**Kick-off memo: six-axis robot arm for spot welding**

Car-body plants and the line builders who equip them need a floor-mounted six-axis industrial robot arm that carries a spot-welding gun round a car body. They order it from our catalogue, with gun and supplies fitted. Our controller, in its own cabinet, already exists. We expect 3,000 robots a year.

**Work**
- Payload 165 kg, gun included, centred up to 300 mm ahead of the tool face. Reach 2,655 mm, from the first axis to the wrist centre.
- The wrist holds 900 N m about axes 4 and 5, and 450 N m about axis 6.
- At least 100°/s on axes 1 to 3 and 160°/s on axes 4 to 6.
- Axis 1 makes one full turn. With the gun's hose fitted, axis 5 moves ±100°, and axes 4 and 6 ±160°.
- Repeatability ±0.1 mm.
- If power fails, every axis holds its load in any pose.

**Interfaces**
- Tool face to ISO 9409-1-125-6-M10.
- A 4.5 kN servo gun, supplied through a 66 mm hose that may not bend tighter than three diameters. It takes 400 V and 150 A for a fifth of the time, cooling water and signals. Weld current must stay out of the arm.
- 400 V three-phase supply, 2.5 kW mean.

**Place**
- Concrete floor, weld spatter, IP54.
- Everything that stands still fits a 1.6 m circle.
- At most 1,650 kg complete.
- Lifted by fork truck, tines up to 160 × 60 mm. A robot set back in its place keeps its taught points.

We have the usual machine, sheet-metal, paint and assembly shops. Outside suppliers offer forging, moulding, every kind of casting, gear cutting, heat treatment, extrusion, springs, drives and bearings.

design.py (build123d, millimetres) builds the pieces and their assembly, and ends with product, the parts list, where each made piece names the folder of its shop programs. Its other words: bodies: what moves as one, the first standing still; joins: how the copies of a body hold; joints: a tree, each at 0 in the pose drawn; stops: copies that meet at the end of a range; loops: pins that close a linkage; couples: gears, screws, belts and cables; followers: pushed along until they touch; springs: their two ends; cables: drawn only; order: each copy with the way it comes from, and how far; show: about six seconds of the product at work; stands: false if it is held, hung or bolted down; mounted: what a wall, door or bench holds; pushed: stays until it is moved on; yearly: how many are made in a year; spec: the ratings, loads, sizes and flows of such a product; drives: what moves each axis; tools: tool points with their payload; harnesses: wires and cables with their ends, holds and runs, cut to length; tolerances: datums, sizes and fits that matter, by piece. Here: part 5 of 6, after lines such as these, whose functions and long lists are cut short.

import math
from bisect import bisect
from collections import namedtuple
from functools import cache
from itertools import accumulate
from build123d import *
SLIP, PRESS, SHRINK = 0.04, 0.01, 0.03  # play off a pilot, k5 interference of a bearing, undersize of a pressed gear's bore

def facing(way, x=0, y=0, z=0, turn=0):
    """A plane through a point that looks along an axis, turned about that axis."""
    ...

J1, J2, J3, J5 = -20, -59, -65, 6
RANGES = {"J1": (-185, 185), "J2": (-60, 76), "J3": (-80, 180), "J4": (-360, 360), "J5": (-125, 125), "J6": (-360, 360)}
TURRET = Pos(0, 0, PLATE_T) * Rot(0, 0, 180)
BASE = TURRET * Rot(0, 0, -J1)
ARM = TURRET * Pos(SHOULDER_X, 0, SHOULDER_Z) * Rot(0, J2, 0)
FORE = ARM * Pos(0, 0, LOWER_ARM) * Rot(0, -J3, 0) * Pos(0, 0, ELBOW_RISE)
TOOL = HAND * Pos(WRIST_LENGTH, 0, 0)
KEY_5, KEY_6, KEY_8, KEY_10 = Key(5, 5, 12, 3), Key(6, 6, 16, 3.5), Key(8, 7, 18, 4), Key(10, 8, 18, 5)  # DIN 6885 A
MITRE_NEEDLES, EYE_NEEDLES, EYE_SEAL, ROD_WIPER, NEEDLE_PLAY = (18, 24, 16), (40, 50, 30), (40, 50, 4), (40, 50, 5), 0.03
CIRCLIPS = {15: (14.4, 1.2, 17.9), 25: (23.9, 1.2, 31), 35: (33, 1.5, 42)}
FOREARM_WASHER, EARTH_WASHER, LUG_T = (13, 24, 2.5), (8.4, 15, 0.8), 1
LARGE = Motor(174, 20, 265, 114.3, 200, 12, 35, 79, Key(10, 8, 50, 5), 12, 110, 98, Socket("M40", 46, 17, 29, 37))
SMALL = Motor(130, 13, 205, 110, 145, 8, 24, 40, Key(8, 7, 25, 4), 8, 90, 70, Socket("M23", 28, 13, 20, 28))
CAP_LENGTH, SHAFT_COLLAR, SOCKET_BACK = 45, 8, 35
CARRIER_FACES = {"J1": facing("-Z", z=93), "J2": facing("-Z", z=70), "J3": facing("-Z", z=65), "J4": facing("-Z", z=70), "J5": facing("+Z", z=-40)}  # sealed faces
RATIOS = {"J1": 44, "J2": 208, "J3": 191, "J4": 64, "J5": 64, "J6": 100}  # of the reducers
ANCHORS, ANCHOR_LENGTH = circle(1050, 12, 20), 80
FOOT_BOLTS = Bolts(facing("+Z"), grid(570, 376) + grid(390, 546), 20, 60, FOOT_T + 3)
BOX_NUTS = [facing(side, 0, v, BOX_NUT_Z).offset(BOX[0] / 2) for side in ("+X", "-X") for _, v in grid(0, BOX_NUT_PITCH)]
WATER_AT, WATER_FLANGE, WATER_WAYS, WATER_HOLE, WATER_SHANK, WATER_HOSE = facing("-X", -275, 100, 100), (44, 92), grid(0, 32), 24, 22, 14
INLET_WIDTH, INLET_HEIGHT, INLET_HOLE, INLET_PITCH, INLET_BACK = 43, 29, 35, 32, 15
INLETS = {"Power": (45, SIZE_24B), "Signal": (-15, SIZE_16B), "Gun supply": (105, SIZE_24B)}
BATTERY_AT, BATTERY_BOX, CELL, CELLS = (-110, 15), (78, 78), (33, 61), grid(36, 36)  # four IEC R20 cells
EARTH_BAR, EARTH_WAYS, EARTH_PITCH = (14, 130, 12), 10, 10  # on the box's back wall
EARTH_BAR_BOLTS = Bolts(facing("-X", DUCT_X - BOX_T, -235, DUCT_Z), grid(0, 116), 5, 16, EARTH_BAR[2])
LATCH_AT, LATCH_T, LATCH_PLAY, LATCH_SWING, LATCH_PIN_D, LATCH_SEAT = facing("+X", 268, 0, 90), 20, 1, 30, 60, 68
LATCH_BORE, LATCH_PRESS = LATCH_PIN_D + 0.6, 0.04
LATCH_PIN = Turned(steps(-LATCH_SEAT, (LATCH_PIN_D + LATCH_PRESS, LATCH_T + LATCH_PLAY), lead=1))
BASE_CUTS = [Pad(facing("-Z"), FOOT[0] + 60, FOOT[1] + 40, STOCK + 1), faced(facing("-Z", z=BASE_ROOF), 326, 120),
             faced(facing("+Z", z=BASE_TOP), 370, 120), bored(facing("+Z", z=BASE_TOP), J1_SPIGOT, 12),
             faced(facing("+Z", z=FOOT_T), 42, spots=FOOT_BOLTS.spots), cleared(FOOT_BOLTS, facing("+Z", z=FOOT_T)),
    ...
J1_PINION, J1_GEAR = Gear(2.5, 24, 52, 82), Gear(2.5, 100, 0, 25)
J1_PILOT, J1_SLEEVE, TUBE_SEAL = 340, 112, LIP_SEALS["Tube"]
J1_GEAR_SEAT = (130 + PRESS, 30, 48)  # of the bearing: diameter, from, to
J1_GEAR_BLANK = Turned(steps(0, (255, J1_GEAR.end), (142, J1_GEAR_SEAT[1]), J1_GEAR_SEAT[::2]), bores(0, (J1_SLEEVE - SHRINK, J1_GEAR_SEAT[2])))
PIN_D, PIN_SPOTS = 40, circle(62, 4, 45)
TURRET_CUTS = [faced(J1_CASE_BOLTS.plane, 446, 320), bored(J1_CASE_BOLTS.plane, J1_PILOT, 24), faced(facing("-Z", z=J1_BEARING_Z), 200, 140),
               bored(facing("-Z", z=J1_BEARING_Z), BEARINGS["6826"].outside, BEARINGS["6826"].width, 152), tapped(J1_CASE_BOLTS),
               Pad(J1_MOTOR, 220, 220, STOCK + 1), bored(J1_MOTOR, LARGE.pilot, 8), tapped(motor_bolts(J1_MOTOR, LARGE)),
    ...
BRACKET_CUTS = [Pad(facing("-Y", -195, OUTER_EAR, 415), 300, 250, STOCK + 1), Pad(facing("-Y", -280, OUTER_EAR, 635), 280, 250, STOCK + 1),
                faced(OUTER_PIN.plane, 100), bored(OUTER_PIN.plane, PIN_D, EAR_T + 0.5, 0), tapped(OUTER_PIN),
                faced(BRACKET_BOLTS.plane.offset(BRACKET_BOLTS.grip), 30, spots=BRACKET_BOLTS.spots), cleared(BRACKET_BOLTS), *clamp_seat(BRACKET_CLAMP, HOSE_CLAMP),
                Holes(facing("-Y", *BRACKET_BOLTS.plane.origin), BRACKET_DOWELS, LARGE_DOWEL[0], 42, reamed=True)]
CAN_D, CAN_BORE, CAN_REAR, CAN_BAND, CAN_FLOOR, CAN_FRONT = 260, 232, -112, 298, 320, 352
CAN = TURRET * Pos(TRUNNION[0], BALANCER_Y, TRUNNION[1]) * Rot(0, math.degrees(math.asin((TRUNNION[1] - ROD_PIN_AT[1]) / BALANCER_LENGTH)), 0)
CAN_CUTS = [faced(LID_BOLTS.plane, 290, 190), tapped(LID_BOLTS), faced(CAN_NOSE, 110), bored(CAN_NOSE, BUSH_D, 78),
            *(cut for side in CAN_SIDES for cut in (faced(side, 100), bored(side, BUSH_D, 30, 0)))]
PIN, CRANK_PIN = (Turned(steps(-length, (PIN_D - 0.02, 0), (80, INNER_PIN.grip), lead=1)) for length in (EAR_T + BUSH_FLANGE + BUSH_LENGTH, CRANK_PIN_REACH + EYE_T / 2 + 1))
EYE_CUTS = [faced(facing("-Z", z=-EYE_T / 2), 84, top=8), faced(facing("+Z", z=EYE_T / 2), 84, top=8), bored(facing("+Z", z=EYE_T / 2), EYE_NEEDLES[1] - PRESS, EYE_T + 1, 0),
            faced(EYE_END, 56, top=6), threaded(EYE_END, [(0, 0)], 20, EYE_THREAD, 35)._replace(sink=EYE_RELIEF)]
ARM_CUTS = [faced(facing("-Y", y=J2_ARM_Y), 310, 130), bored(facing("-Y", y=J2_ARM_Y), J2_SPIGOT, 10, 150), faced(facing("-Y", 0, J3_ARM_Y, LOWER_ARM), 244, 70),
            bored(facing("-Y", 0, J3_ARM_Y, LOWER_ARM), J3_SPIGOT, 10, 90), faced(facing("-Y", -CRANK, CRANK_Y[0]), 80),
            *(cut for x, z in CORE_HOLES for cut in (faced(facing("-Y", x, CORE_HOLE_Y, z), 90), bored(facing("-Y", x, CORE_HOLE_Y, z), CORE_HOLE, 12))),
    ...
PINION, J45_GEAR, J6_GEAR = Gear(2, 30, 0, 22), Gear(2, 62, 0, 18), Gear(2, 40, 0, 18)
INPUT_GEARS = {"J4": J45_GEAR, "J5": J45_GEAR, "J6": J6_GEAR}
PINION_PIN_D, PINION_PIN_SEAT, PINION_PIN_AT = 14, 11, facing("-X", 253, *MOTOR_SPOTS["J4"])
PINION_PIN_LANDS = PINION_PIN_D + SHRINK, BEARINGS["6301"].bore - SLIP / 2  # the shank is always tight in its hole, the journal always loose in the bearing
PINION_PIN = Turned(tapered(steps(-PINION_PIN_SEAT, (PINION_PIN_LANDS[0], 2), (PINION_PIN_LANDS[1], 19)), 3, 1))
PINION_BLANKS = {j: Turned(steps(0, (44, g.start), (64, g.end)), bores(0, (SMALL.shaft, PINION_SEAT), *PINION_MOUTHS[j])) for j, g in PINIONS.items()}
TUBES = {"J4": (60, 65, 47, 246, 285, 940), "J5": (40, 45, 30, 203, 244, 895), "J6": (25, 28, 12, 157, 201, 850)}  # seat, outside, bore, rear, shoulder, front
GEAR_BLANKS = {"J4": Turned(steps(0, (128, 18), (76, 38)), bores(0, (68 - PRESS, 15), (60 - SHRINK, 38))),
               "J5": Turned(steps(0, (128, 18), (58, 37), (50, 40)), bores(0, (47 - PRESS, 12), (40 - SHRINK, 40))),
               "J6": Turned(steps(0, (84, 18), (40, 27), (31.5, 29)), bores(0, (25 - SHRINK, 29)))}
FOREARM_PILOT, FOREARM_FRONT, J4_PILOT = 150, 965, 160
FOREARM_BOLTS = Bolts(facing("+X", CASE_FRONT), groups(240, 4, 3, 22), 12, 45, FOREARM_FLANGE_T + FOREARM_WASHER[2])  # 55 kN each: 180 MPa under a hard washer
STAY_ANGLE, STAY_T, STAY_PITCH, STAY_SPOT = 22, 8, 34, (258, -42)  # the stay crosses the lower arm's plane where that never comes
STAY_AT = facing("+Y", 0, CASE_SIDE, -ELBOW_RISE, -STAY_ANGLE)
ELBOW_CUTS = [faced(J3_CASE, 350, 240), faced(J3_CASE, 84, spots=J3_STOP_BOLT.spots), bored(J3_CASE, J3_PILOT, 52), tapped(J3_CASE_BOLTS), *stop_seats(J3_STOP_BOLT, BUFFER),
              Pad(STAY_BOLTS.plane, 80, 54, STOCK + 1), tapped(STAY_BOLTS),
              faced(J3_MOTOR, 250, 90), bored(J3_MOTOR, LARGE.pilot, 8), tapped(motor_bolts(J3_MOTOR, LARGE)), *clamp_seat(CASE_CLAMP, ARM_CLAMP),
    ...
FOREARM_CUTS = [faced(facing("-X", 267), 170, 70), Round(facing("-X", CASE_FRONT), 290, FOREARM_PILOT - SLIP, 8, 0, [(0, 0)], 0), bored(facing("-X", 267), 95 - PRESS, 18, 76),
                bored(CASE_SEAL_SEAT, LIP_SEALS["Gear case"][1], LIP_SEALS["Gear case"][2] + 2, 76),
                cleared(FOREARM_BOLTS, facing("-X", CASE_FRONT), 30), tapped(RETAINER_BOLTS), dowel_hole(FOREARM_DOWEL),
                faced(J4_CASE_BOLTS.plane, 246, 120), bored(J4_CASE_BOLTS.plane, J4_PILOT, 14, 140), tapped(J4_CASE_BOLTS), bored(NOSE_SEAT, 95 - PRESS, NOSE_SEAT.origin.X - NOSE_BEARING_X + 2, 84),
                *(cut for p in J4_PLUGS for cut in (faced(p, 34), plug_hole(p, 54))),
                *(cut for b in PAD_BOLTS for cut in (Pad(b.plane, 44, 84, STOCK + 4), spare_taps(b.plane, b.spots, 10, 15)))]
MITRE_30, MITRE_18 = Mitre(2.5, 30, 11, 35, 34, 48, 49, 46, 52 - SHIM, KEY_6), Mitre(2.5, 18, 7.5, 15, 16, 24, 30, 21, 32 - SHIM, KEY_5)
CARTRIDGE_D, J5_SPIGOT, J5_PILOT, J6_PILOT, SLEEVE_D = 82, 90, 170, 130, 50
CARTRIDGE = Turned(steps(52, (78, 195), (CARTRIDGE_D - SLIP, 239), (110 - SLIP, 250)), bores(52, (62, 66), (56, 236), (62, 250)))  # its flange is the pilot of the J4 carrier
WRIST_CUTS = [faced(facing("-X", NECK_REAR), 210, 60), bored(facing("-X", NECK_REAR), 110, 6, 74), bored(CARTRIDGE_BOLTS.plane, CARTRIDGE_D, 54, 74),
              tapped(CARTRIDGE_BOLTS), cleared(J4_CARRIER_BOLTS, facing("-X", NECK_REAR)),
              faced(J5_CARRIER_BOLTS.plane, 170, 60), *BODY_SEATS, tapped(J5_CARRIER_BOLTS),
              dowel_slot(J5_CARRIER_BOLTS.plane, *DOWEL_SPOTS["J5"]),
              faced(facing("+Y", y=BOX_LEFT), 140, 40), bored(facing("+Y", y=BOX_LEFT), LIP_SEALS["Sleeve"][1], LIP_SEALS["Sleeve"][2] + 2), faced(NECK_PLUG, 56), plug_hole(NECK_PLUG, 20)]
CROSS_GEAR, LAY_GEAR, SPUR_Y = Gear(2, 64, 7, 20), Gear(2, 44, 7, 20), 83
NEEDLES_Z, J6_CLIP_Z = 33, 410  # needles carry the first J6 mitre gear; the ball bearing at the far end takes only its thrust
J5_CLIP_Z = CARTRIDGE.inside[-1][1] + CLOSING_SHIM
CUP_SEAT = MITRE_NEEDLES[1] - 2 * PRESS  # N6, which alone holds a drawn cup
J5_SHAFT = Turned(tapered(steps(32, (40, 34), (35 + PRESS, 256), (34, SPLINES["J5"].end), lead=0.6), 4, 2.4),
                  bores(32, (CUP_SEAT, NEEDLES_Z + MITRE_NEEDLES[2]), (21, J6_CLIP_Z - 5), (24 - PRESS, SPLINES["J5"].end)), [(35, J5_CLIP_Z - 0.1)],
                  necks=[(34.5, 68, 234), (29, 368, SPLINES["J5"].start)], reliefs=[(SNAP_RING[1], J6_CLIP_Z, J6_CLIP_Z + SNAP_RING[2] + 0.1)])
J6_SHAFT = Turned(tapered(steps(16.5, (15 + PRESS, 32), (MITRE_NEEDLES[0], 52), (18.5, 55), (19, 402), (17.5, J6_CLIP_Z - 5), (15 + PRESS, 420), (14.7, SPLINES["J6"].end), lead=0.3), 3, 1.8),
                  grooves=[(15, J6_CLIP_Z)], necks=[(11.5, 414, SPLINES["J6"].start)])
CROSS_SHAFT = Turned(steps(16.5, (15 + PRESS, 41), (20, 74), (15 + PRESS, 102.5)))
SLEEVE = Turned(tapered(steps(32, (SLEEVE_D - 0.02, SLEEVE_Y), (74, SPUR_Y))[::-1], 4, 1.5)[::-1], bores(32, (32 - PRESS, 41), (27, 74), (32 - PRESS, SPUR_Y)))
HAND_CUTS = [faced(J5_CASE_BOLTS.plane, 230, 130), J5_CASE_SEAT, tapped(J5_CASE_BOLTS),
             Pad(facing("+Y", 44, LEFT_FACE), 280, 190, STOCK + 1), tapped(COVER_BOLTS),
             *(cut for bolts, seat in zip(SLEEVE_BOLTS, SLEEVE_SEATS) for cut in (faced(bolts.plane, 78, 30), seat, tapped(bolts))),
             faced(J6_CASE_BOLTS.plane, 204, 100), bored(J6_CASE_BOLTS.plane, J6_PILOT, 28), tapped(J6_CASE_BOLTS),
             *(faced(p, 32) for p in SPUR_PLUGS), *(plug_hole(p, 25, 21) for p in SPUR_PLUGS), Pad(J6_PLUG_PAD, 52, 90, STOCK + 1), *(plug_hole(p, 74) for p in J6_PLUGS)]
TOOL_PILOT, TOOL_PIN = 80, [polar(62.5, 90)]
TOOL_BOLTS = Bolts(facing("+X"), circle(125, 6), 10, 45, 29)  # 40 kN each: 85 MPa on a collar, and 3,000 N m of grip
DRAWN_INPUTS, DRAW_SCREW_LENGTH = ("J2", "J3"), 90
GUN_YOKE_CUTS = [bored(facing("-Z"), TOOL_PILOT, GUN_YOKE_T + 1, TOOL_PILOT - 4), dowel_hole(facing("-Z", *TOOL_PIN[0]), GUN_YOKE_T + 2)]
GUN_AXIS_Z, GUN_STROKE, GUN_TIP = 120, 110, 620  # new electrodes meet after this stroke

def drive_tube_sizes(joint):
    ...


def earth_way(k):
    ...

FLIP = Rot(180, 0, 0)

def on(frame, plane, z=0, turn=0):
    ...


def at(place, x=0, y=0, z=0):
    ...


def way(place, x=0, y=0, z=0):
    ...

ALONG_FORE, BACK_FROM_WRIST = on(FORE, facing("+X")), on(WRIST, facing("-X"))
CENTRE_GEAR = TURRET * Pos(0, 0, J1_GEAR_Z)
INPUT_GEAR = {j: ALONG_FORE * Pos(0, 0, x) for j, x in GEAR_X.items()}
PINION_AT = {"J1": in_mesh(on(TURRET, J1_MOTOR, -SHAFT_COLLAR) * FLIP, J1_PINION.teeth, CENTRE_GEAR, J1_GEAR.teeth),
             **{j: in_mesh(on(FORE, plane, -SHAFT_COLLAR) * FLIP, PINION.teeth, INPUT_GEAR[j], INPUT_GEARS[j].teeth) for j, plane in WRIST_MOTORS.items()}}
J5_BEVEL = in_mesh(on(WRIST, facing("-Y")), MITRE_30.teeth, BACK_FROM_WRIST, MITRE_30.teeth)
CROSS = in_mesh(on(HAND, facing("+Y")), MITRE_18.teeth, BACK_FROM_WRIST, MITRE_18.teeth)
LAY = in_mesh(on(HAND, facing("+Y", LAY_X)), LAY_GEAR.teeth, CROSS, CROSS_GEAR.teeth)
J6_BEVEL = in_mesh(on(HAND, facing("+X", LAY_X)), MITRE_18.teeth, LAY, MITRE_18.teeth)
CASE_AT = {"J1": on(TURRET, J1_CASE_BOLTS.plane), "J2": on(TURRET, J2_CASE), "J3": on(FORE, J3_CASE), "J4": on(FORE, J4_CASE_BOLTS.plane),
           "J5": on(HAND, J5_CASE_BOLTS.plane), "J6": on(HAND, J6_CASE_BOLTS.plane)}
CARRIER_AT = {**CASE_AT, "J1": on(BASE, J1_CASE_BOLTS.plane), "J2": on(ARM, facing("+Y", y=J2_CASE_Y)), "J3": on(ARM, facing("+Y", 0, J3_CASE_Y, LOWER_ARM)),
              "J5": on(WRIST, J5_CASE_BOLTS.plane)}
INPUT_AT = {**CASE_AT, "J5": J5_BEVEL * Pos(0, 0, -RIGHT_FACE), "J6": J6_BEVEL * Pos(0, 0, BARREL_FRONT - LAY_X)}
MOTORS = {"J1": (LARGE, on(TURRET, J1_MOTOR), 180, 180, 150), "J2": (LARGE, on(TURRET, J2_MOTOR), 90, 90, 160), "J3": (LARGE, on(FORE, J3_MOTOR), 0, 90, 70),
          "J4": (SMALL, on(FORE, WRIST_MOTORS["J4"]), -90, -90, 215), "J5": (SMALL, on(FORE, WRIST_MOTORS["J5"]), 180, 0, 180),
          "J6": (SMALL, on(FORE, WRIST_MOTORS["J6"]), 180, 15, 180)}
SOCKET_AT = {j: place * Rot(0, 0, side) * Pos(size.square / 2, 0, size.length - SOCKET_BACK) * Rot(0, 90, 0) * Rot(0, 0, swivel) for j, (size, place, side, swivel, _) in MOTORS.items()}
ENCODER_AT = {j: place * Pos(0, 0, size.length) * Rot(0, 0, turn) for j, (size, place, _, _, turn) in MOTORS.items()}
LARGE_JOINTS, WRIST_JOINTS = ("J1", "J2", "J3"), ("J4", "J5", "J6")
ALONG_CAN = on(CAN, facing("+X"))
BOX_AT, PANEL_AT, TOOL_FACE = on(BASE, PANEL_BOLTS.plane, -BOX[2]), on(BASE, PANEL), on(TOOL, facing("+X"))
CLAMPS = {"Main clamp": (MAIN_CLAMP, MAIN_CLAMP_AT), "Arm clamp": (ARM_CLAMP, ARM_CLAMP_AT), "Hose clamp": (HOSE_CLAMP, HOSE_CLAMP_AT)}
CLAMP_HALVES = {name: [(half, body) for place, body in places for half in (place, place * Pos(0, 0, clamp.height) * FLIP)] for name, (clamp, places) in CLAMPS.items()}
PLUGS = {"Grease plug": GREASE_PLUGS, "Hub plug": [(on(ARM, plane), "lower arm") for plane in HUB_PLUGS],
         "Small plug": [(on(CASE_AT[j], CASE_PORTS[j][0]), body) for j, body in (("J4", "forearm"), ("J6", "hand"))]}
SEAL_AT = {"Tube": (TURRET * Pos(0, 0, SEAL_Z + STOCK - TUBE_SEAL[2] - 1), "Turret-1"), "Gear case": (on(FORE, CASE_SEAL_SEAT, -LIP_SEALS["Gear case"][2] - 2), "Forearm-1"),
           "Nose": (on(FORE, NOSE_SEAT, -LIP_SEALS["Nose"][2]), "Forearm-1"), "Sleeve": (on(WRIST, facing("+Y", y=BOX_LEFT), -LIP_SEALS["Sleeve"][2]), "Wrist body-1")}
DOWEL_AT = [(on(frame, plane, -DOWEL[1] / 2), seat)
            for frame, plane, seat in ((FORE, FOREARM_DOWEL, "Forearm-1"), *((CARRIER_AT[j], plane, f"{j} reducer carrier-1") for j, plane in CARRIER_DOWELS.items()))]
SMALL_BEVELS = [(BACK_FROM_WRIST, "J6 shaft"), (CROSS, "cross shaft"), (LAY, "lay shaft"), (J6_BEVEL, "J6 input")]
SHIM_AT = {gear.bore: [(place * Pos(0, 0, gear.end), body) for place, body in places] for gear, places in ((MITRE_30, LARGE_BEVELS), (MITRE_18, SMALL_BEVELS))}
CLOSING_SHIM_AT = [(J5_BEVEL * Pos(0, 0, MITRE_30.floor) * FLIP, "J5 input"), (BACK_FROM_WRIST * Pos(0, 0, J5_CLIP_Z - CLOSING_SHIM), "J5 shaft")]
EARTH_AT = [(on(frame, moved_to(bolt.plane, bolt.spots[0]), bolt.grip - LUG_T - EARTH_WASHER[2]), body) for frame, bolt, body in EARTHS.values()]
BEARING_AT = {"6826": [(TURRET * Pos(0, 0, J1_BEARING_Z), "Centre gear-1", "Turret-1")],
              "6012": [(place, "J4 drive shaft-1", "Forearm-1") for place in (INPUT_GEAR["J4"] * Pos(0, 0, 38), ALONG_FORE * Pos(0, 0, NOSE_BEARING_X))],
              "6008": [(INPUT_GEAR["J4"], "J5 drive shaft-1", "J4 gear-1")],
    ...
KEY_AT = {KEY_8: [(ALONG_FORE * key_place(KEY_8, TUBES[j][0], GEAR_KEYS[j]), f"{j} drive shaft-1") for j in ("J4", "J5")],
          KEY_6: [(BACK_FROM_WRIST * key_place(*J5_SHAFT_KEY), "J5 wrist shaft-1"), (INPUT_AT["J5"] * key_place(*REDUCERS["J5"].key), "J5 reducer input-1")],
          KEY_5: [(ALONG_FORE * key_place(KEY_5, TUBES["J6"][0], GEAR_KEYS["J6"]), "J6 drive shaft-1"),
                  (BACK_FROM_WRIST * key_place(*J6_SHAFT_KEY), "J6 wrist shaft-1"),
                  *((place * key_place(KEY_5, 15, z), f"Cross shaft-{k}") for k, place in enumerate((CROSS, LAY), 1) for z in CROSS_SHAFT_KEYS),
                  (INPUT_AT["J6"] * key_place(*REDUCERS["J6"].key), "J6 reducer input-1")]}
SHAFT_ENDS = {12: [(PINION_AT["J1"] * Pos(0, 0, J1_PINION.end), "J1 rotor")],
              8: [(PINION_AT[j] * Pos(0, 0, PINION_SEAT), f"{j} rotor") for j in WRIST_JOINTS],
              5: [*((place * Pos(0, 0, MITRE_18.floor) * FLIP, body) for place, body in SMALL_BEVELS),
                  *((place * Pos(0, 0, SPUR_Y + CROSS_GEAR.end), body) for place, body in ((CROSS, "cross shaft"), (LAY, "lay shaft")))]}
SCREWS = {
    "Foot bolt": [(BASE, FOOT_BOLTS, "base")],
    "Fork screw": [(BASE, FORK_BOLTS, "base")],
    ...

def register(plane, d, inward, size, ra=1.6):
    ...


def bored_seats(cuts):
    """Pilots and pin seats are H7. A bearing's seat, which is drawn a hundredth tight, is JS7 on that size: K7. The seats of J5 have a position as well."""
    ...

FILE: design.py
def lands(points, size, *diameters):
    """The lands of a turned outline that have these diameters. On a shaft drawn a hundredth tight, js5 is k5."""
    return [register(Plane.XY, d, -(a[1] + b[1]) / 2, size, 0.8) for d in diameters for a, b in zip(points, points[1:]) if 2 * a[0] == 2 * b[0] == d]


def shoulders(*points):
    """Faces (radius, height) of the stack that the J5 shims close."""
    return [{"at": [0, r, z], "place": 0.05} for r, z in points]


SEATS = {
    **{name: bored_seats(cuts) for name, cuts in (("Base", BASE_CUTS), ("Turret", TURRET_CUTS), ("Balancer bracket", BRACKET_CUTS), ("Balancer can", CAN_CUTS), ("Rod eye", EYE_CUTS),
                                                  ("Lower arm", ARM_CUTS), ("Wrist body", WRIST_CUTS), ("Bend housing", HAND_CUTS), ("Gun bracket", GUN_YOKE_CUTS))},
    "Elbow housing": [*bored_seats(ELBOW_CUTS), {**register(PINION_PIN_AT, PINION_PIN_D, 4, "H7"), "position": 0.05}],
    "Forearm": [*bored_seats(FOREARM_CUTS), register(FOREARM_BOLTS.plane, FOREARM_PILOT - SLIP, 1.5, "h7")],
    "Bearing cartridge": lands(CARTRIDGE.inside, "H6", 62) + lands(CARTRIDGE.outside, "js6", CARTRIDGE_D - SLIP, 110 - SLIP) + shoulders((30, 66), (30, 236)),
    "Bearing sleeve": lands(SLEEVE.inside, "JS6", 32 - PRESS) + lands(SLEEVE.outside, "js6", SLEEVE_D - 0.02),
    "Cross shaft": lands(CROSS_SHAFT.outside, "js5", 15 + PRESS),
    "J5 wrist shaft": [*(register(Plane.XY, 35 + PRESS, -z, "js6", 0.8) for z in (59, 243)), *lands(J5_SHAFT.inside, "JS6", CUP_SEAT, 24 - PRESS),
                       *shoulders((18.5, MITRE_30.floor), (17, J5_CLIP_Z + CIRCLIPS[35][1]))],
    "J6 wrist shaft": [*(register(Plane.XY, 15 + PRESS, -z, "js5", 0.8) for z in (24, J6_CLIP_Z - 2)), *lands(J6_SHAFT.outside, "h5", MITRE_NEEDLES[0])],
    **{f"{j} drive shaft": lands(drive_tube_sizes(j).outside, "js6", TUBES[j][0] + PRESS) for j in WRIST_JOINTS},
    **{f"{j} gear": lands(blank.inside, "JS6", 68 - PRESS, 47 - PRESS, TUBES[j][0] - SHRINK) for j, blank in GEAR_BLANKS.items()},
    **{f"{j} pinion": lands(blank.inside, "H6", SMALL.shaft) + lands(blank.inside, "JS6", 37 - PRESS) for j, blank in PINION_BLANKS.items()},
    "Centre gear": lands(J1_GEAR_BLANK.outside, "js5", J1_GEAR_SEAT[0]) + lands(J1_GEAR_BLANK.inside, "JS6", J1_SLEEVE - SHRINK),
    **{name: lands(pin.outside, "js5", PIN_D - 0.02) for name, pin in (("Balancer pin", PIN), ("Crank pin", CRANK_PIN))},
    "Swing stop pin": lands(LATCH_PIN.outside, "js6", LATCH_PIN_D + LATCH_PRESS),
    "Pinion pin": lands(PINION_PIN.outside, "js5", *PINION_PIN_LANDS),
    "Tool flange": [register(Plane.XY, TOOL_PILOT, 4, "H7")],
}
TOLERANCES = {**{name: {"features": seats} for name, seats in SEATS.items()}, "together": [["Turret", "Balancer bracket"], ["Base", "Floor plate"]]}

# ---------------------------------------------------------------- bodies and joins


def every(name, count):
    return [f"{name}-{k + 1}" for k in range(count)]


def one_each(*names):
    return [f"{name}-1" for name in names]


def screw_set(name, index):
    counts = [len(bolts.spots) for _, bolts, _ in SCREWS[name]]
    return every(name, sum(counts[:index + 1]))[sum(counts[:index]):]


def motor_copies(joint, *parts):
    size, joints = ("Large", LARGE_JOINTS) if joint in LARGE_JOINTS else ("Wrist", WRIST_JOINTS)
    return [f"{size} {part}-{joints.index(joint) + 1}" for part in parts or ("motor", "encoder", "socket", "motor seal")]


BODIES = {
    "base": [],
    "swing stop": ["Swing stop-1"],
    "turret": [*one_each("Turret", "J1 reducer case", "J1 seal", "J2 reducer case", "J2 seal", "Tube seal", "Tube cover", "Harness mast", "Harness shelf", "Balancer bracket", "Dress inlet"),
               *every("Stop buffer", 2), "J1 buffer-1", *every("Balancer pin", 2), *every("Grease nipple", 2), *every("Bracket dowel", 2), *motor_copies("J1"), *motor_copies("J2")],
    "J1 input": one_each("J1 reducer input", "Centre gear"),
    "J1 rotor": ["Large rotor-1", "J1 pinion-1"],
    "J2 rotor": ["Large rotor-2", "J2 reducer input-1"],
    "balancer can": [*one_each("Balancer can", "Balancer lid", "Guide bush", "Rod wiper", "Outer spring", "Middle spring", "Inner spring"), *every("Pivot bush", 2), "Grease nipple-4"],
    "balancer rod": [*one_each("Balancer rod", "Balancer piston", "Piston nut", "Rod eye", "Eye bearing"), *every("Eye seal", 2)],
    "lower arm": [*one_each("Lower arm", "J2 reducer carrier", "J3 reducer carrier", "Hose saddle", "J2 carrier seal", "J3 carrier seal"), "Crank pin-1", "Grease nipple-3", *every("Core plug", 2)],
    "forearm": [*one_each("Elbow housing", "Forearm", "J3 reducer case", "J3 seal", "J4 reducer case", "J4 seal", "Forearm seal", "Bearing retainer", "Harness stay", "Guide cradle", "Hose guide", "Guide inlet", "Hose ring"),
                "Stop buffer-3", *one_each("Pinion pin", "Gear case seal", "Nose seal"), *every("Forearm washer", len(FOREARM_BOLTS.spots)), *(copy for joint in ("J3", *WRIST_JOINTS) for copy in motor_copies(joint))],
    "J3 rotor": ["Large rotor-3", "J3 reducer input-1"],
    **{f"{joint} rotor": [*motor_copies(joint, "rotor"), f"{joint} pinion-1"] for joint in WRIST_JOINTS},
    "J4 shaft": one_each("J4 gear", "J4 drive shaft", "J4 reducer input"),
    "J5 shaft": [*one_each("J5 gear", "J5 drive shaft", "J5 wrist shaft", "Large bevel gear", "Mitre bearing", "Snap ring"), "Circlip 35-2"],
    "J6 shaft": one_each("J6 gear", "J6 drive shaft", "J6 wrist shaft", "Small bevel gear", "Circlip 15", "Circlip 25"),
    "wrist": one_each("Wrist body", "J4 reducer carrier", "J5 reducer carrier", "J4 carrier seal", "J5 carrier seal", "Sleeve seal", "Bearing cartridge"),
    "J5 input": ["J5 reducer input-1", "Large bevel gear-2", "Circlip 35-1"],
    "hand": [*one_each("Bend housing", "J5 reducer case", "J5 seal", "J5 cap", "J5 cap seal", "Cover gasket", "Wrist cover", "J6 reducer case", "J6 seal"), *every("Bearing sleeve", 2)],
    "cross shaft": ["Cross shaft-1", "Small bevel gear-2", "Cross gear-1"],
    "lay shaft": ["Cross shaft-2", "Small bevel gear-3", "Lay gear-1"],
    "J6 input": ["J6 reducer input-1", "Small bevel gear-4"],
    "flange": [*one_each("Tool flange", "J6 reducer carrier", "J6 sealing cap", "Tool dowel", "Insulating adapter", "Gun bracket", "Gun stay", "Gun body", "Gun transformer", "Gun terminal box", "Gun actuator", "Gun arm"),
               *every("Insulating bush", len(TOOL_BOLTS.spots)), *every("Tool washer", len(TOOL_BOLTS.spots))],
    "gun ram": ["Gun ram-1"],
}
RING_SEATS = [(f"Bearing {name} {part} ring-{k}", seat) for name, sets in BEARING_AT.items() for k, (_, *seats) in enumerate(sets, 1) for part, seat in zip(("inner", "outer"), seats)]
KEY_SEATS = [(f"Key {key.width}-{k}", shaft) for key, sets in KEY_AT.items() for k, (_, shaft) in enumerate(sets, 1)]
DOWEL_SEATS = [(f"Dowel-{k}", seat) for k, (_, seat) in enumerate(DOWEL_AT, 1)]
SMALL_PARTS = {**CLAMP_HALVES, **PLUGS, "Earth washer": EARTH_AT, "Closing shim": CLOSING_SHIM_AT, **{f"Shim {d}": sets for d, sets in SHIM_AT.items()},
               **{f"End washer {d}": sets for d, sets in SHAFT_ENDS.items()}}


def members(body):
    """A body's main pieces, with the rings, keys, clamps and screws that they carry."""
    return [*BODIES[body], *(copy for copy, seat in RING_SEATS + KEY_SEATS + DOWEL_SEATS if seat in BODIES[body]),
            *(f"{name}-{k}" for name, sets in SMALL_PARTS.items() for k, (_, owner) in enumerate(sets, 1) if owner == body),
            *(copy for name, sets in SCREWS.items() for k, (_, _, owner) in enumerate(sets) if owner == body for copy in screw_set(name, k))]


JOINS = [
    # Rings and keys have transition fits, and are set with retaining compound; the J5 support ring slides on its sleeve and has only that.
    # The outer ring in the forearm's nose goes in dry, to creep as the casting warms, and the J4 pinion's inner ring only slides on its pin
    # No press force goes through balls: turret and cartridge slide over their outer rings, on which the load stands still,
    # and the reducers' dowels, of class h8, are pushed in by hand with retaining compound
    *([copy, seat, "glue" if copy == "Bearing 6910 inner ring-1" or "carrier" in seat else "press"] for copy, seat in RING_SEATS + KEY_SEATS + DOWEL_SEATS
      if seat not in one_each("Pinion pin", "Turret", "Bearing cartridge")),
    ["Pinion pin-1", "Elbow housing-1", "press"], ["Mitre bearing-1", "J5 wrist shaft-1", "press"], ["Swing stop pin-1", "Base-1", "press"],
    *([pin, "Floor plate-1", "press"] for pin in every("Foot dowel", 2)), *([part, "Rod eye-1", "press"] for part in ("Eye bearing-1", *every("Eye seal", 2))),
    *([pocket, strap, "weld"] for pocket, strap in zip(every("Fork pocket", 4), every("Fork strap", 4))),  # MAG fillets
    *([nut, "Connector box-1", "crimp"] for nut in every("Box nut", len(BOX_NUTS))),
    # Gears go on warm, with retaining compound, against a shoulder; keys carry their torque
    *([f"{joint} gear-1", f"{joint} drive shaft-1", "press"] for joint in WRIST_JOINTS),
    ["Large bevel gear-1", "J5 wrist shaft-1", "press"], ["Centre gear-1", "J1 reducer input-1", "press"], ["Dress inlet-1", "Hose clamp-1", "clamp"],
    *([f"{name} seal-1", seat, "press"] for name, (_, seat) in SEAL_AT.items()), ["J6 sealing cap-1", "J6 reducer carrier-1", "press"],
    *([bush, "Balancer can-1", "press"] for bush in ("Guide bush-1", "Pivot bush-1", "Pivot bush-2")), ["Rod wiper-1", "Guide bush-1", "press"],
    *([plug, "Lower arm-1", "press"] for plug in every("Core plug", 2)), ["Tool dowel-1", "Tool flange-1", "glue"], *([pin, "Turret-1", "press"] for pin in every("Bracket dowel", 2)),
    *([f"Circlip {d}-1", shaft, "snap"] for d, shaft in ((15, "J6 wrist shaft-1"), (25, "J6 drive shaft-1"), (35, "J5 reducer input-1"))),
    *([clip, "J5 wrist shaft-1", "snap"] for clip in ("Circlip 35-2", "Snap ring-1")),
]

# ---------------------------------------------------------------- order of assembly


def put(names, place=None, travel=60, side=1):
    """A step: the copies come in along a place's z, from its upper side or (side = -1) from its lower."""
    names = [name if name[0] == "@" or name.rpartition("-")[2].isdigit() else f"{name}-1" for name in ([names] if isinstance(names, str) else names)]
    return {"put": names, **({"from": way(place, z=side), "travel": travel} if place else {})}


def drive(name, index=0):
    frame, bolts, _ = SCREWS[name][index]
    return put(screw_set(name, index), on(frame, bolts.plane), bolts.length + 5)


def drive_singly(name):
    return [{**drive(name), "put": [copy]} for copy in screw_set(name, 0)]


def lifted_in(name, place, *moves):
    """A step whose way out is a row of straight moves in a place's frame."""
    return {**put(name), "path": [[round(a - b, 3) for a, b in zip(at(place, *move), at(place))] for move in moves]}


def group(name, *work):
    return {"group": name, "steps": list(work)}


def fit_bearing(name, k, side, travel=60):
    return put([f"Bearing {name} {part} ring-{k}" for part in ("inner", "outer")], BEARING_AT[name][k - 1][0], travel, side)

def fit_key(key, k):
    return put(f"Key {key.width}-{k}", KEY_AT[key][k - 1][0] * Rot(0, 90, 0), 10)


def fit_end(d, screw, k):
    return [put(f"End washer {d}-{k}", SHAFT_ENDS[d][k - 1][0], 90), drive(screw, k - 1)]


def reducer(joint, parts=("case", "carrier", "input")):
    sealed = [put(f"{joint} carrier seal", on(CARRIER_AT[joint], CARRIER_FACES[joint]), 40, -1)] if joint in CARRIER_FACES else []
    return [put([f"{joint} reducer {part}" for part in parts]), put(f"{joint} seal", CASE_AT[joint], 130, -1), *sealed]


def fit_motor(joint):
    size, place = MOTORS[joint][:2]
    k = (LARGE_JOINTS if size is LARGE else WRIST_JOINTS).index(joint)
    pinion = [put(f"{joint} pinion", PINION_AT[joint], 90), *fit_end(size.tap, "J1 pinion screw" if size is LARGE else "Pinion screw", k + 1)] if joint in PINION_AT else []
    if joint == "J4":
        pinion.append(fit_bearing("6301", 1, 1))
    if joint in DRAWN_INPUTS:
        pinion = [put(f"{joint} reducer input", INPUT_AT[joint], 90), drive("Input gear screw", DRAWN_INPUTS.index(joint))]
    return [group(f"{joint} motor", put(motor_copies(joint, "motor", "rotor", "encoder", "socket")), put(motor_copies(joint, "motor seal"), place, 90, -1), *pinion),
            put(f"@{joint} motor", place, 180 if joint in DRAWN_INPUTS else 130), drive("Large motor screw" if size is LARGE else "Wrist motor screw", k)]


def fit_small_bevel(k):
    place = SMALL_BEVELS[k - 1][0]
    return [put(f"Small bevel gear-{k}", place, 30, -1), *fit_end(5, "Gear screw", k)]


def fit_shim(d, k, side=-1, travel=30):
    return put(f"Shim {d}-{k}", SHIM_AT[d][k - 1][0], travel, side)


def fit_dowel(k):
    return put(f"Dowel-{k}", DOWEL_AT[k - 1][0], 30)


def fit_plugs(*numbers, name="Grease plug"):
    return [put(f"{name}-{k}", PLUGS[name][k - 1][0], 20) for k in numbers]


def fit_seal(name):
    return put(f"{name} seal", SEAL_AT[name][0], 50)


def fit_earth(k):
    return [put(f"Earth washer-{k}", EARTH_AT[k - 1][0], 20), drive("Earth screw", k - 1)]


def fit_sleeve(k, place, gear):
    return [group(f"sleeve {k}", put(f"Bearing sleeve-{k}"), fit_bearing("6002", 2 * k - 1, -1), put(f"Cross shaft-{k}", place, 90), fit_bearing("6002", 2 * k, 1),
                  fit_shim(15, k + 1), fit_key(KEY_5, 1 + 2 * k), fit_key(KEY_5, 2 + 2 * k), *fit_small_bevel(k + 1)),
            put(f"@sleeve {k}", place, 110), drive("Sleeve screw", k - 1), put(gear, place, 40), *fit_end(5, "Gear screw", k + 4)]


def fit_clamp(name, k, *held):
    place = CLAMPS[name][1][k - 1][0]
    return [put(f"{name}-{2 * k - 1}", place, 20), *(put(piece, place, 50) for piece in held), put(f"{name}-{2 * k}", place, 50), drive(f"{name} screw", k - 1)]


def fit_pin(k, pin):
    frame, bolts, _ = SCREWS["Pin screw"][k - 1]
    return [put(pin, on(frame, bolts.plane), 80), drive("Pin screw", k - 1), put(f"Grease nipple-{k}", on(frame, bolts.plane), 15)]


LEFT = on(TURRET, facing("+Y"))
ORDER = [
    # The studs go on for 150 mm into the floor, where they are bonded; only their tops are drawn
    put(every("Anchor stud", len(ANCHORS))), put("Floor plate", BASE, 90), put(every("Anchor washer", len(ANCHORS)), BASE), put(every("Anchor nut", len(ANCHORS)), BASE),
    # The J1 reducer's input sleeve comes loose with it. It takes centre gear and bearing under the press, and then slides into the reducer
    group("swing unit", *reducer("J1", ("case", "carrier")), put("Cable tube", BASE, 220, -1), drive("Cable tube screw"),
          group("centre gear", put("J1 reducer input"), put("Centre gear", BASE, 90), fit_bearing("6826", 1, 1)), put("@centre gear", BASE, 200),
          put("Turret", BASE, 160), drive("J1 case screw"), fit_seal("Tube"), put("J1 buffer", BASE, side=-1), drive("J1 stop screw"),
          put("Base", BASE, 80, -1), drive("J1 carrier screw")),
    put(every("Foot dowel", 2), BASE), put("@swing unit", BASE, 100), put(every("Foot washer", len(FOOT_BOLTS.spots)), BASE, 20), drive("Foot bolt"),
    *(put(name, on(BASE, LATCH_AT)) for name in ("Swing stop pin", "Swing stop", "Swing stop washer")), drive("Swing stop screw"),
    *(step for k in range(1, 5) for step in (group(f"fork bracket {k}", put(f"Fork strap-{k}"), put(f"Fork pocket-{k}", BASE)), put(f"@fork bracket {k}", BASE, 20))), *drive_singly("Fork screw"),
    *fit_motor("J1"), *fit_plugs(1, 2, 17), put("Harness shelf", BASE, 20), drive("Mast screw", 1),
    group("J2 reducer", *reducer("J2", ("case", "carrier"))), put("@J2 reducer", LEFT, 130), drive("J2 case screw"), put(every("Stop buffer", 2), LEFT), drive("Stop screw"),
    put("Lower arm", LEFT, 100), drive("J2 carrier screw"), put(every("Core plug", 2), LEFT, 15, -1), *fit_plugs(3, 4), *fit_plugs(1, 2, name="Hub plug"), *fit_motor("J2"),
    group("balancer", put("Balancer can"), put("Guide bush", ALONG_CAN, 90), put("Pivot bush-1", LEFT), put("Pivot bush-2", LEFT, side=-1),
          put(["Outer spring", "Middle spring", "Inner spring"], ALONG_CAN, 450, -1),
          group("piston", put("Balancer rod"), put("Balancer piston", ALONG_CAN, side=-1), put("Piston nut", ALONG_CAN, side=-1)), put("@piston", ALONG_CAN, 680, -1),
          put("Rod wiper", ALONG_CAN, 200), put("Grease nipple-4", CAN, 15), put("Rod eye", ALONG_CAN), put("Eye bearing", LEFT), put("Eye seal-1", LEFT), put("Eye seal-2", LEFT, side=-1),
          put("Balancer lid", ALONG_CAN, side=-1), drive("Lid screw")),
    # A press pushes the piston in against the springs until the eye is screwed on; a split collar on the rod, a tool, then holds the balancer at length until it is pinned on
    put("@balancer", ALONG_CAN, 700, -1), *fit_pin(1, "Balancer pin-1"), put(every("Bracket dowel", 2), LEFT), put("Balancer bracket", LEFT), drive("Bracket screw"),
    *fit_pin(2, "Balancer pin-2"), *fit_pin(3, "Crank pin"),
    group("elbow", *reducer("J3", ("case", "carrier")), put("Elbow housing", LEFT, 130, -1), drive("J3 case screw"), put("Stop buffer-3", LEFT), drive("Stop screw", 1),
          *fit_plugs(5, 6, 7, 8), put("Pinion pin", ALONG_FORE, 150, -1), put("Harness stay", LEFT), drive("Stay screw")),
    put("@elbow", LEFT, 300, -1), drive("J3 carrier screw"), *fit_motor("J3"),
    group("forearm", put("J4 drive shaft"), fit_bearing("6012", 1, -1), put("Bearing retainer", ALONG_FORE, side=-1), fit_key(KEY_8, 1), put("J4 gear", ALONG_FORE, side=-1), fit_bearing("6008", 1, -1),
          put("J5 drive shaft", ALONG_FORE, 750), fit_key(KEY_8, 2), put("J5 gear", ALONG_FORE, side=-1), fit_bearing("6005", 1, -1),
          put("J6 drive shaft", ALONG_FORE, 800), fit_key(KEY_5, 1), put("J6 gear", ALONG_FORE, side=-1), put("Circlip 25", ALONG_FORE, 10, -1),
          group("forearm casting", put("Forearm"), fit_dowel(1), fit_seal("Gear case")), put("@forearm casting", ALONG_FORE, 700), drive("Retainer screw"),
          fit_bearing("6012", 2, 1), fit_seal("Nose"), *fit_plugs(9, 10), *(put(washer, ALONG_FORE, 50) for washer in every("Forearm washer", len(FOREARM_BOLTS.spots)))),
    put("Forearm seal", ALONG_FORE), put("@forearm", ALONG_FORE, 130), *drive_singly("Forearm screw")[:-1], lifted_in("Forearm screw-12", FORE, (80, 0, 0), (0, 0, -30), (0, -300, 0)),
    *(step for joint in WRIST_JOINTS for step in fit_motor(joint)),
    group("wrist", put("Wrist body"), fit_bearing("6910", 1, -1, 120), fit_seal("Sleeve"), *fit_plugs(11),
          group("cartridge", put("J5 wrist shaft"), fit_key(KEY_6, 1), put("Large bevel gear-1", BACK_FROM_WRIST, 400), fit_shim(35, 1, 1, 400), fit_bearing("6007", 1, 1, 400),
                put("Bearing cartridge", BACK_FROM_WRIST, 400), fit_bearing("6007", 2, 1, 200), put("Closing shim-2", BACK_FROM_WRIST, 180), put("Circlip 35-2", BACK_FROM_WRIST, 180),
                put("Mitre bearing", BACK_FROM_WRIST, side=-1), put("J6 wrist shaft", BACK_FROM_WRIST, 420), fit_bearing("6802", 1, 1),
                put("Circlip 15", BACK_FROM_WRIST), put("Snap ring", BACK_FROM_WRIST),
                fit_shim(15, 1), fit_key(KEY_5, 2), *fit_small_bevel(1)),
          put("@cartridge", BACK_FROM_WRIST, 250), drive("Cartridge screw"),
          group("J4 reducer", *reducer("J4")), put("@J4 reducer", BACK_FROM_WRIST, 220), *drive_singly("J4 carrier screw")),
    put("@wrist", ALONG_FORE, 160), *drive_singly("J4 case screw"), put("Bend housing", TOOL_FACE, 200),
    group("J5 reducer", *reducer("J5"), fit_dowel(2), fit_shim(35, 2), fit_key(KEY_6, 2), put("Large bevel gear-2", LEFT), put("Closing shim-1", LEFT, 10), put("Circlip 35-1", LEFT, 10)),
    put("@J5 reducer", LEFT, 80, -1), drive("J5 carrier screw"),
    # The sleeves' flanges go in with anaerobic sealant
    put("J5 cap seal", LEFT, side=-1), put("J5 cap", LEFT, side=-1), drive("J5 case screw"), *fit_sleeve(2, LAY, "Lay gear"), *fit_sleeve(1, CROSS, "Cross gear"),
    put("Cover gasket", LEFT), put("Wrist cover", LEFT), drive("Cover screw"),
    group("J6 reducer", *reducer("J6"), fit_dowel(3), fit_shim(15, 4), fit_key(KEY_5, 7), *fit_small_bevel(4)), put("@J6 reducer", TOOL_FACE, 70), drive("J6 case screw"),
    put("J6 sealing cap", TOOL_FACE, 20), put("Tool flange", TOOL_FACE), drive("Flange screw"), *fit_plugs(12, 13, 14, 15, 16), *fit_plugs(1, 2, name="Small plug"),
    group("box", put("Connector box"), *(put(f"Box nut-{k}", on(BOX_AT, seat), 30) for k, seat in enumerate(BOX_NUTS, 1)), put("Earth bar", BOX_AT, 120), drive("Earth bar screw")),
    lifted_in("@box", BASE, (-20, 0, 0), (0, 0, 55), (-80, 0, 0)), drive("Box screw"), lifted_in("Panel gasket", BASE, (-20, 0, 0), (0, 0, 55), (-80, 0, 0)),
    put("Tube cover", TURRET, 450), drive("Tube cover screw"), put("Harness mast", TURRET, 30), drive("Mast screw"),
    # The base's clamps are closed round harness and gun supply on the bench; the tongue goes in with them, as they are drawn up through the tube.
    # All other clamps are closed on the robot, round the bundles as they lie
    group("tongue", put("Harness tongue"), *fit_clamp("Main clamp", 1), *fit_clamp("Main clamp", 2)), put("@tongue", PANEL_AT, 350), drive("Box screw", 1),
    put("Water inlet", on(BASE, WATER_AT), 30), drive("Box screw", 2), *fit_earth(2), *fit_earth(3),
    *(step for k in range(3, 6) for step in fit_clamp("Main clamp", k)), *(step for k in range(1, 6) for step in fit_clamp("Arm clamp", k)),
    group("panel", put("Connector panel"), put([*(f"{name} inlet" for name in INLETS), "Battery box"], PANEL_AT, 70), drive("Inlet screw"), drive("Inlet screw", 1), *fit_earth(1)),
    lifted_in("@panel", BASE, (-25, 0, 0), (0, 0, 52), (-60, 0, 0)), drive("Panel screw"),
    put(every("Backup cell", len(CELLS)), PANEL_AT, 70), put("Battery lid", PANEL_AT), drive("Inlet screw", 2),
    put("Hose saddle", LEFT), drive("Saddle screw"), put("Guide cradle", FORE), drive("Cradle screw"), put(["Hose guide", "Guide inlet"], FORE, 100), drive("Guide screw"), drive("Guide screw", 1),
    put("Hose ring", FORE), drive("Ring screw"), put("Tool dowel", TOOL_FACE), put("Insulating adapter", TOOL_FACE), put("Gun bracket", TOOL_FACE),
    *(put(every(name, len(TOOL_BOLTS.spots)), TOOL_FACE, 20) for name in ("Insulating bush", "Tool washer")), drive("Tool screw"),
    put(["Gun body", "Gun transformer", "Gun terminal box", "Gun actuator", "Gun ram", "Gun arm"], TOOL_FACE, 180), drive("Gun screw", 1), put("Gun stay", LEFT), drive("Gun screw"),
    *fit_clamp("Hose clamp", 1, "Dress inlet"), *fit_clamp("Hose clamp", 2), *fit_clamp("Hose clamp", 3),
]

# ---------------------------------------------------------------- motion


def hinge(name, parent, child, place, drawn=0):
    limits = {"range": [limit - drawn for limit in RANGES[name]]} if name in RANGES else {}
    return {"name": name, "type": "hinge", "on": parent, "moves": child, "at": at(place), "axis": way(place, z=1), **limits}


def geared(follower, driver, ratio, *pair, **more):
    return {"follows": follower, "drive": driver, "ratio": ratio, "between": list(pair), **more}


JOINTS = [
    hinge("J1", "base", "turret", CASE_AT["J1"] * FLIP, J1), hinge("J2", "turret", "lower arm", CASE_AT["J2"], J2), hinge("J3", "lower arm", "forearm", CASE_AT["J3"] * FLIP, J3),
    hinge("J4", "forearm", "wrist", CASE_AT["J4"]), hinge("J5", "wrist", "hand", CASE_AT["J5"], J5), hinge("J6", "hand", "flange", CASE_AT["J6"]),
    {"name": "gun", "type": "slide", "on": "flange", "moves": "gun ram", "at": at(TOOL, 480, 0, GUN_AXIS_Z), "axis": way(TOOL, 1), "range": [0, GUN_STROKE]},
    hinge("J1 input", "turret", "J1 input", CENTRE_GEAR), hinge("J1 rotor", "turret", "J1 rotor", MOTORS["J1"][1]), hinge("J2 rotor", "turret", "J2 rotor", MOTORS["J2"][1] * FLIP),
    hinge("J3 rotor", "forearm", "J3 rotor", MOTORS["J3"][1]), *(hinge(f"{j} rotor", "forearm", f"{j} rotor", PINION_AT[j]) for j in WRIST_JOINTS),
    *(hinge(f"{j} shaft", "forearm", f"{j} shaft", INPUT_GEAR[j]) for j in WRIST_JOINTS),
    hinge("J5 input", "wrist", "J5 input", J5_BEVEL), hinge("cross shaft", "hand", "cross shaft", CROSS), hinge("lay shaft", "hand", "lay shaft", LAY), hinge("J6 input", "hand", "J6 input", J6_BEVEL),
    hinge("balancer swing", "turret", "balancer can", on(CAN, facing("+Y"))),
    {"name": "balancer stroke", "type": "slide", "on": "balancer can", "moves": "balancer rod", "at": at(CAN, CAN_FRONT), "axis": way(CAN, 1), "range": [-125, 50]},
    {**hinge("swing stop", "base", "swing stop", on(BASE, LATCH_AT)), "range": [-2 * LATCH_SWING, 0]},
]
# The wrist is a differential: the J5 shaft also turns once with J4, and the J6 shaft once with J4 and once with J5, which the
# controller adds to the motors' turns. Each couple holds with the other axes at rest
COUPLES = [
    geared("J1 input", "J1", RATIOS["J1"], "J1 reducer input-1", "J1 reducer case-1", unit=True),
    geared("J1 rotor", "J1 input", -J1_GEAR.teeth / J1_PINION.teeth, "J1 pinion-1", "Centre gear-1"),
    *(geared(body, j, RATIOS[j], f"{j} reducer input-1", f"{j} reducer carrier-1", unit=True)
      for j, body in (("J2", "J2 rotor"), ("J3", "J3 rotor"), ("J4", "J4 shaft"), ("J6", "J6 input"))),
    geared("J5 input", "J5", 1 - RATIOS["J5"], "J5 reducer input-1", "J5 reducer case-1", unit=True),
    geared("J5 shaft", "J5 input", 1, "Large bevel gear-1", "Large bevel gear-2"),
    geared("lay shaft", "J6 input", -1, "Small bevel gear-3", "Small bevel gear-4"),
    geared("cross shaft", "lay shaft", -LAY_GEAR.teeth / CROSS_GEAR.teeth, "Cross gear-1", "Lay gear-1"),
    geared("J6 shaft", "cross shaft", 1, "Small bevel gear-1", "Small bevel gear-2"),
    *(geared(f"{j} rotor", f"{j} shaft", -INPUT_GEARS[j].teeth / PINION.teeth, f"{j} pinion-1", f"{j} gear-1") for j in WRIST_JOINTS),
]
# Rated and peak N m at the joint, and degrees a second. The balancer helps J2, and the gun counts as part of the payload.
RATINGS = {"J1": (4500, 11000, 130), "J2": (5300, 13000, 115), "J3": (4400, 11000, 125), "J4": (1200, 2900, 180), "J5": (1200, 2900, 180), "J6": (600, 1500, 260)}


# ---------------------------------------------------------------- wiring
# The controller stands in a cabinet of its own. Its emergency stop is of category 1 (IEC 60204-1): the drives brake with peak torque, then the amplifiers are cut and the brakes fall in.
# If power fails, the brakes fall in at once and resistors short the windings. Its safety monitor lowers each axis' speed toward the ends of its range, so that brakes alone stop it there.
# J2's brake gives 11,400 N m against 5,300 of weight: with 165 kg it stops the arm from 115 degrees a second in 43 degrees, with no help from gears or windings.
# 400 V drive: amplifier axes 1 to 3 (20 A each at rated torque) and 4 to 6 (8 A each), fused in the cabinet, through the power inlet to each motor.
# The wires bear that for good with a few axes loaded, and 90% of it with all six; peaks of 2.5 times as much last under a second.
# Earth: from the power inlet's frame, whose contact makes first and breaks last, to the earth bar; from there a wire of its own to each motor
# (and through it to turret and elbow), to the panel, to the base and to the lower arm.
# 90 V brakes: the amplifier's brake output, 0.5 A each, in the same sleeves and insulated like the phases.
# 5 V encoders: the servo card's serial inputs, 0.3 A each, through the signal inlet and one screened cable to each encoder. Supply cores of 0.5 mm2 lose 0.13 V at most,
# and 7 m of 1.5 mm2 from the cabinet 0.06 V more. The screens end on the inlet's screen clamp and on the plugs' shells.
# 6 V backup: four D cells in the base, 1 mA, fused in their holder, spliced to six pairs of wires, each crimped with an encoder's backup cores in the signal inlet.
# Gun: weld current (400 V, 150 A for a fifth of the time, which heats like 67 A) and the actuator's motor, brake and encoder (amplifier axis 7) come from the cell to the gun supply inlet,
# cooling water to the water inlet. They cross J1 through the cable tube in a sleeve of their own, and go on from the dress inlet through the dress hose.


def held(name, k):
    clamp, places = CLAMPS[name]
    return {"by": f"{name}-{2 * k - 1}", "at": at(places[k - 1][0], z=clamp.height / 2), "along": way(places[k - 1][0], 1)}


def led(frame, *points):
    return [at(frame, *p) for p in points]


def inlet_end(name, amps):
    return {"on": "Connector panel-1", "drawn": f"{name} inlet-1", "by": "heavy-duty 40", "amps": amps, "at": at(PANEL_AT, INLETS[name][0], 0, -INLET_BACK),
            "out": way(PANEL_AT, z=-1), "row": way(PANEL_AT, y=1), "keyed": "size of the housing"}


def earth_end(k, out):
    place = EARTH_AT[k - 1][0]
    return {"on": f"Earth screw-{k}", "by": "ring M8", "at": at(place, z=EARTH_WASHER[2]), "out": out, "row": way(place, z=1)}


def bar_end(*ways):
    bar = on(BASE, EARTH_BAR_BOLTS.plane) * Pos(EARTH_BAR[0] / 2, 0, EARTH_BAR[2] / 2)
    return {"on": "Earth bar-1", "by": "ferrule", "at": at(bar, y=earth_way(sum(ways) / len(ways))), "out": way(bar, 1), "pins": {str(k + 1): at(bar, y=earth_way(k)) for k in ways}}


def motor_ends(joint):
    socket, encoder = motor_copies(joint, "socket", "encoder")
    mouth, marked = MOTORS[joint][0].socket, {"keyed": "axis marker sleeve and branch length"}
    return {f"{joint} power": {"on": socket, "by": f"{mouth.kind} 6", "at": at(SOCKET_AT[joint], mouth.reach, 0, mouth.rise), "out": way(SOCKET_AT[joint], 1), **marked},
            f"{joint} encoder": {"on": encoder, "by": "M12 8", "at": at(ENCODER_AT[joint], MOTORS[joint][0].cap / 2 + 10, 0, CAP_LENGTH / 2), "out": way(ENCODER_AT[joint], 1), **marked}}


# The contacts for U, V, W, brake +, brake - and earth, counted round the standard inserts: U V W PE + - on M40, 1 2 PE 4 5 6 on M23
MOTOR_PINS = {"M40": (1, 2, 3, 5, 6, 4), "M23": (1, 2, 6, 4, 5, 3)}
ROBOT_CABLE = "6x0.25 screened torsion robot cable, its two supply cores 0.5"


def motor_wires(k, joint):
    """Single fine-stranded wires in a sleeve: they bear the twist of J1, which a jacketed cable of this size would not."""
    size, amps = (6, 20) if joint in LARGE_JOINTS else (1.5, 8)
    phases = [(f"{joint} {phase}", f"{size} mm2 flex 600 V {colour}", amps) for phase, colour in zip("UVW", ("brown", "black", "grey"))]
    brake = [(f"{joint} brake+", "0.5 mm2 flex 600 V red", 0.5), (f"{joint} brake-", "0.5 mm2 flex 600 V blue", 0.5)]
    first = 3 * k + (1 if joint in LARGE_JOINTS else 4)  # contacts 1 to 12 are for 40 A
    contacts = [*range(first, first + 3), 25 + 2 * k, 26 + 2 * k]
    *pins, earth = MOTOR_PINS[MOTORS[joint][0].socket.kind]
    return [*([net, f"power.{contact}", f"{joint} power.{pin}", wire, load] for contact, pin, (net, wire, load) in zip(contacts, pins, phases + brake)),
            ["PE", f"earth bar.{k + 4}", f"{joint} power.{earth}", f"{size} mm2 flex 600 V green-yellow"]]


def backup_wires(pole, net, colour):
    return [[net, f"battery.{pole}", f"splice {pole}.1", f"AWG22 {colour}", 0.001],
            *([net, f"splice {pole}.1", f"signal.{6 * k + 4 + pole}", f"AWG24 {colour}", 0.001] for k in range(len(MOTORS)))]


def encoder_cable(k, joint):
    cores = [(f"{joint} 5V", "brown 0.5 mm2", 0.3), (f"{joint} 0V", "white 0.5 mm2", 0.3), (f"{joint} data+", "green", 0.02), (f"{joint} data-", "yellow", 0.02),
             ("backup+", "pink", 0.001), ("backup-", "grey", 0.001)]
    return {"kind": ROBOT_CABLE, "d": 6.5, "from": "signal", "to": f"{joint} encoder",
            "cores": [[net, str(6 * k + pin), str(pin), colour, load] for pin, (net, colour, load) in enumerate(cores, 1)]}


HARNESS = {
    "name": "Arm harness", "after": "@tongue",
    "ends": {"power": inlet_end("Power", 40), "signal": inlet_end("Signal", 10),
             "battery": {"on": "Battery box-1", "by": "solder", "pitch": 20, "at": at(PANEL_AT, *BATTERY_AT, -CELL[1]), "out": way(PANEL_AT, z=-1), "row": way(PANEL_AT, 1)},
             **{f"splice {pole}": {"by": "splice", "at": at(BASE, -345, y, 180), "along": way(BASE, y=-1)} for pole, y in ((1, -85), (2, -145))},
             "earth bar": bar_end(*range(3, EARTH_WAYS)), "arm earth": earth_end(3, way(ARM, -0.6, 0, -1)),
             **{name: end for joint in MOTORS for name, end in motor_ends(joint).items()}},
    "holds": {"base": held("Main clamp", 1), "mast": {**held("Main clamp", 3), "after": "Main clamp-6"},
              **{name: {**held("Arm clamp", k), "after": f"Arm clamp-{2 * k}"} for k, name in enumerate(("shelf", "arm foot", "arm head", "stay", "case"), 1)},
              "bridge": {"tie": "Harness stay-1", "at": at(on(FORE, STAY_AT), 405, STAY_T + 13, 70), "along": way(FORE, y=1)}},
    "runs": [
        {"via": ["power", 275, "base"], "cover": "sleeve"}, {"via": ["signal", 280, *led(BASE, (-320, -92, 105)), "base"], "cover": "sleeve"},
        {"via": ["earth bar", 300, *led(BASE, (-352, -140, 85), (-325, -92, 78)), "base"], "cover": "sleeve"},
        ["signal", 170, *led(BASE, (-380, -100, 125), (-350, -45, 165)), "splice 1", 65, "splice 2", 145, *led(BASE, (-348, -200, 155)), "battery"],
        {"via": ["base", 915, *led(BASE, (-70, -52, 105), (0, -22, 215)), *led(TURRET, (0, -22, 420)), "mast"], "cover": "sleeve"},
        {"via": ["mast", 350, *led(TURRET, (-20, -50, 925), (-90, -125, 915)), "J1 power"], "cover": "sleeve"},
        ["mast", 395, *led(TURRET, (-30, -50, 915), (-105, -85, 870), (-145, -88, 760)), "J1 encoder"],
        {"via": ["mast", 420, *led(TURRET, (10, -65, 925), (55, -160, 895), (130, -225, 805)), "J2 power"], "cover": "sleeve"},
        ["mast", 550, *led(TURRET, (5, -75, 935), (40, -185, 890), (115, -280, 765)), "J2 encoder"],
        {"via": ["mast", 985, *led(TURRET, (18, -27, 920), (62, -27, 940), (112, -27, 885), (92, -24, 780), (74, -18, 590), (64, 40, 465), (50, 150, 432), (64, 250, 405)), "shelf"],
         "cover": "sleeve"},
        {"via": ["shelf", 635, *led(TURRET, (230, 350, 440), (310, 352, 600), (260, 352, 750)), "arm foot"], "cover": "sleeve"},
        {"via": ["arm foot", 720, *led(ARM, (58, 330, 295), (62, 280, 380), (55, 262, 535), (46, 282, 690), (42, 332, 775)), "arm head"], "cover": "sleeve"},
        ["arm foot", 115, "arm earth"],
        {"via": ["arm head", 650, *led(ARM, (0, 356, 970), (40, 362, 1075), (125, 368, 995)), "stay"], "cover": "sleeve"},
        {"via": ["stay", 230, *led(on(FORE, STAY_AT), (388, 25, 188)), "bridge"], "cover": "sleeve"},
        {"via": ["bridge", 850, *led(FORE, (385, 150, -100), (420, 70, -205), (500, -70, -140), (400, -165, 10)), "case"], "cover": "sleeve"},
        {"via": ["case", 205, *led(FORE, (122, -172, 0)), "J3 power"], "cover": "sleeve"},
        ["case", 280, *led(FORE, (90, -205, 0)), "J3 encoder"],
        {"via": ["case", 395, *led(FORE, (50, -190, 115), (-30, -120, 150)), "J4 power"], "cover": "sleeve"},
        ["case", 490, *led(FORE, (50, -210, 85), (-60, -175, 135), (-92, -75, 148)), "J4 encoder"],
        {"via": ["case", 155, "J5 power"], "cover": "sleeve"},
        ["case", 340, *led(FORE, (70, -205, 48), (-50, -212, 57)), "J5 encoder"],
        {"via": ["case", 220, *led(FORE, (120, -162, 18), (94, -120, -25)), "J6 power"], "cover": "sleeve"},
        ["case", 390, *led(FORE, (60, -195, 18), (-60, -172, -48)), "J6 encoder"],
    ],
    "wires": [*(wire for k, joint in enumerate(MOTORS) for wire in motor_wires(k, joint)),
              ["PE", f"earth bar.{EARTH_WAYS}", "arm earth.1", "6 mm2 flex 600 V green-yellow"],
              *backup_wires(1, "backup+", "red"), *backup_wires(2, "backup-", "black")],
    "cables": [encoder_cable(k, joint) for k, joint in enumerate(MOTORS)],
}
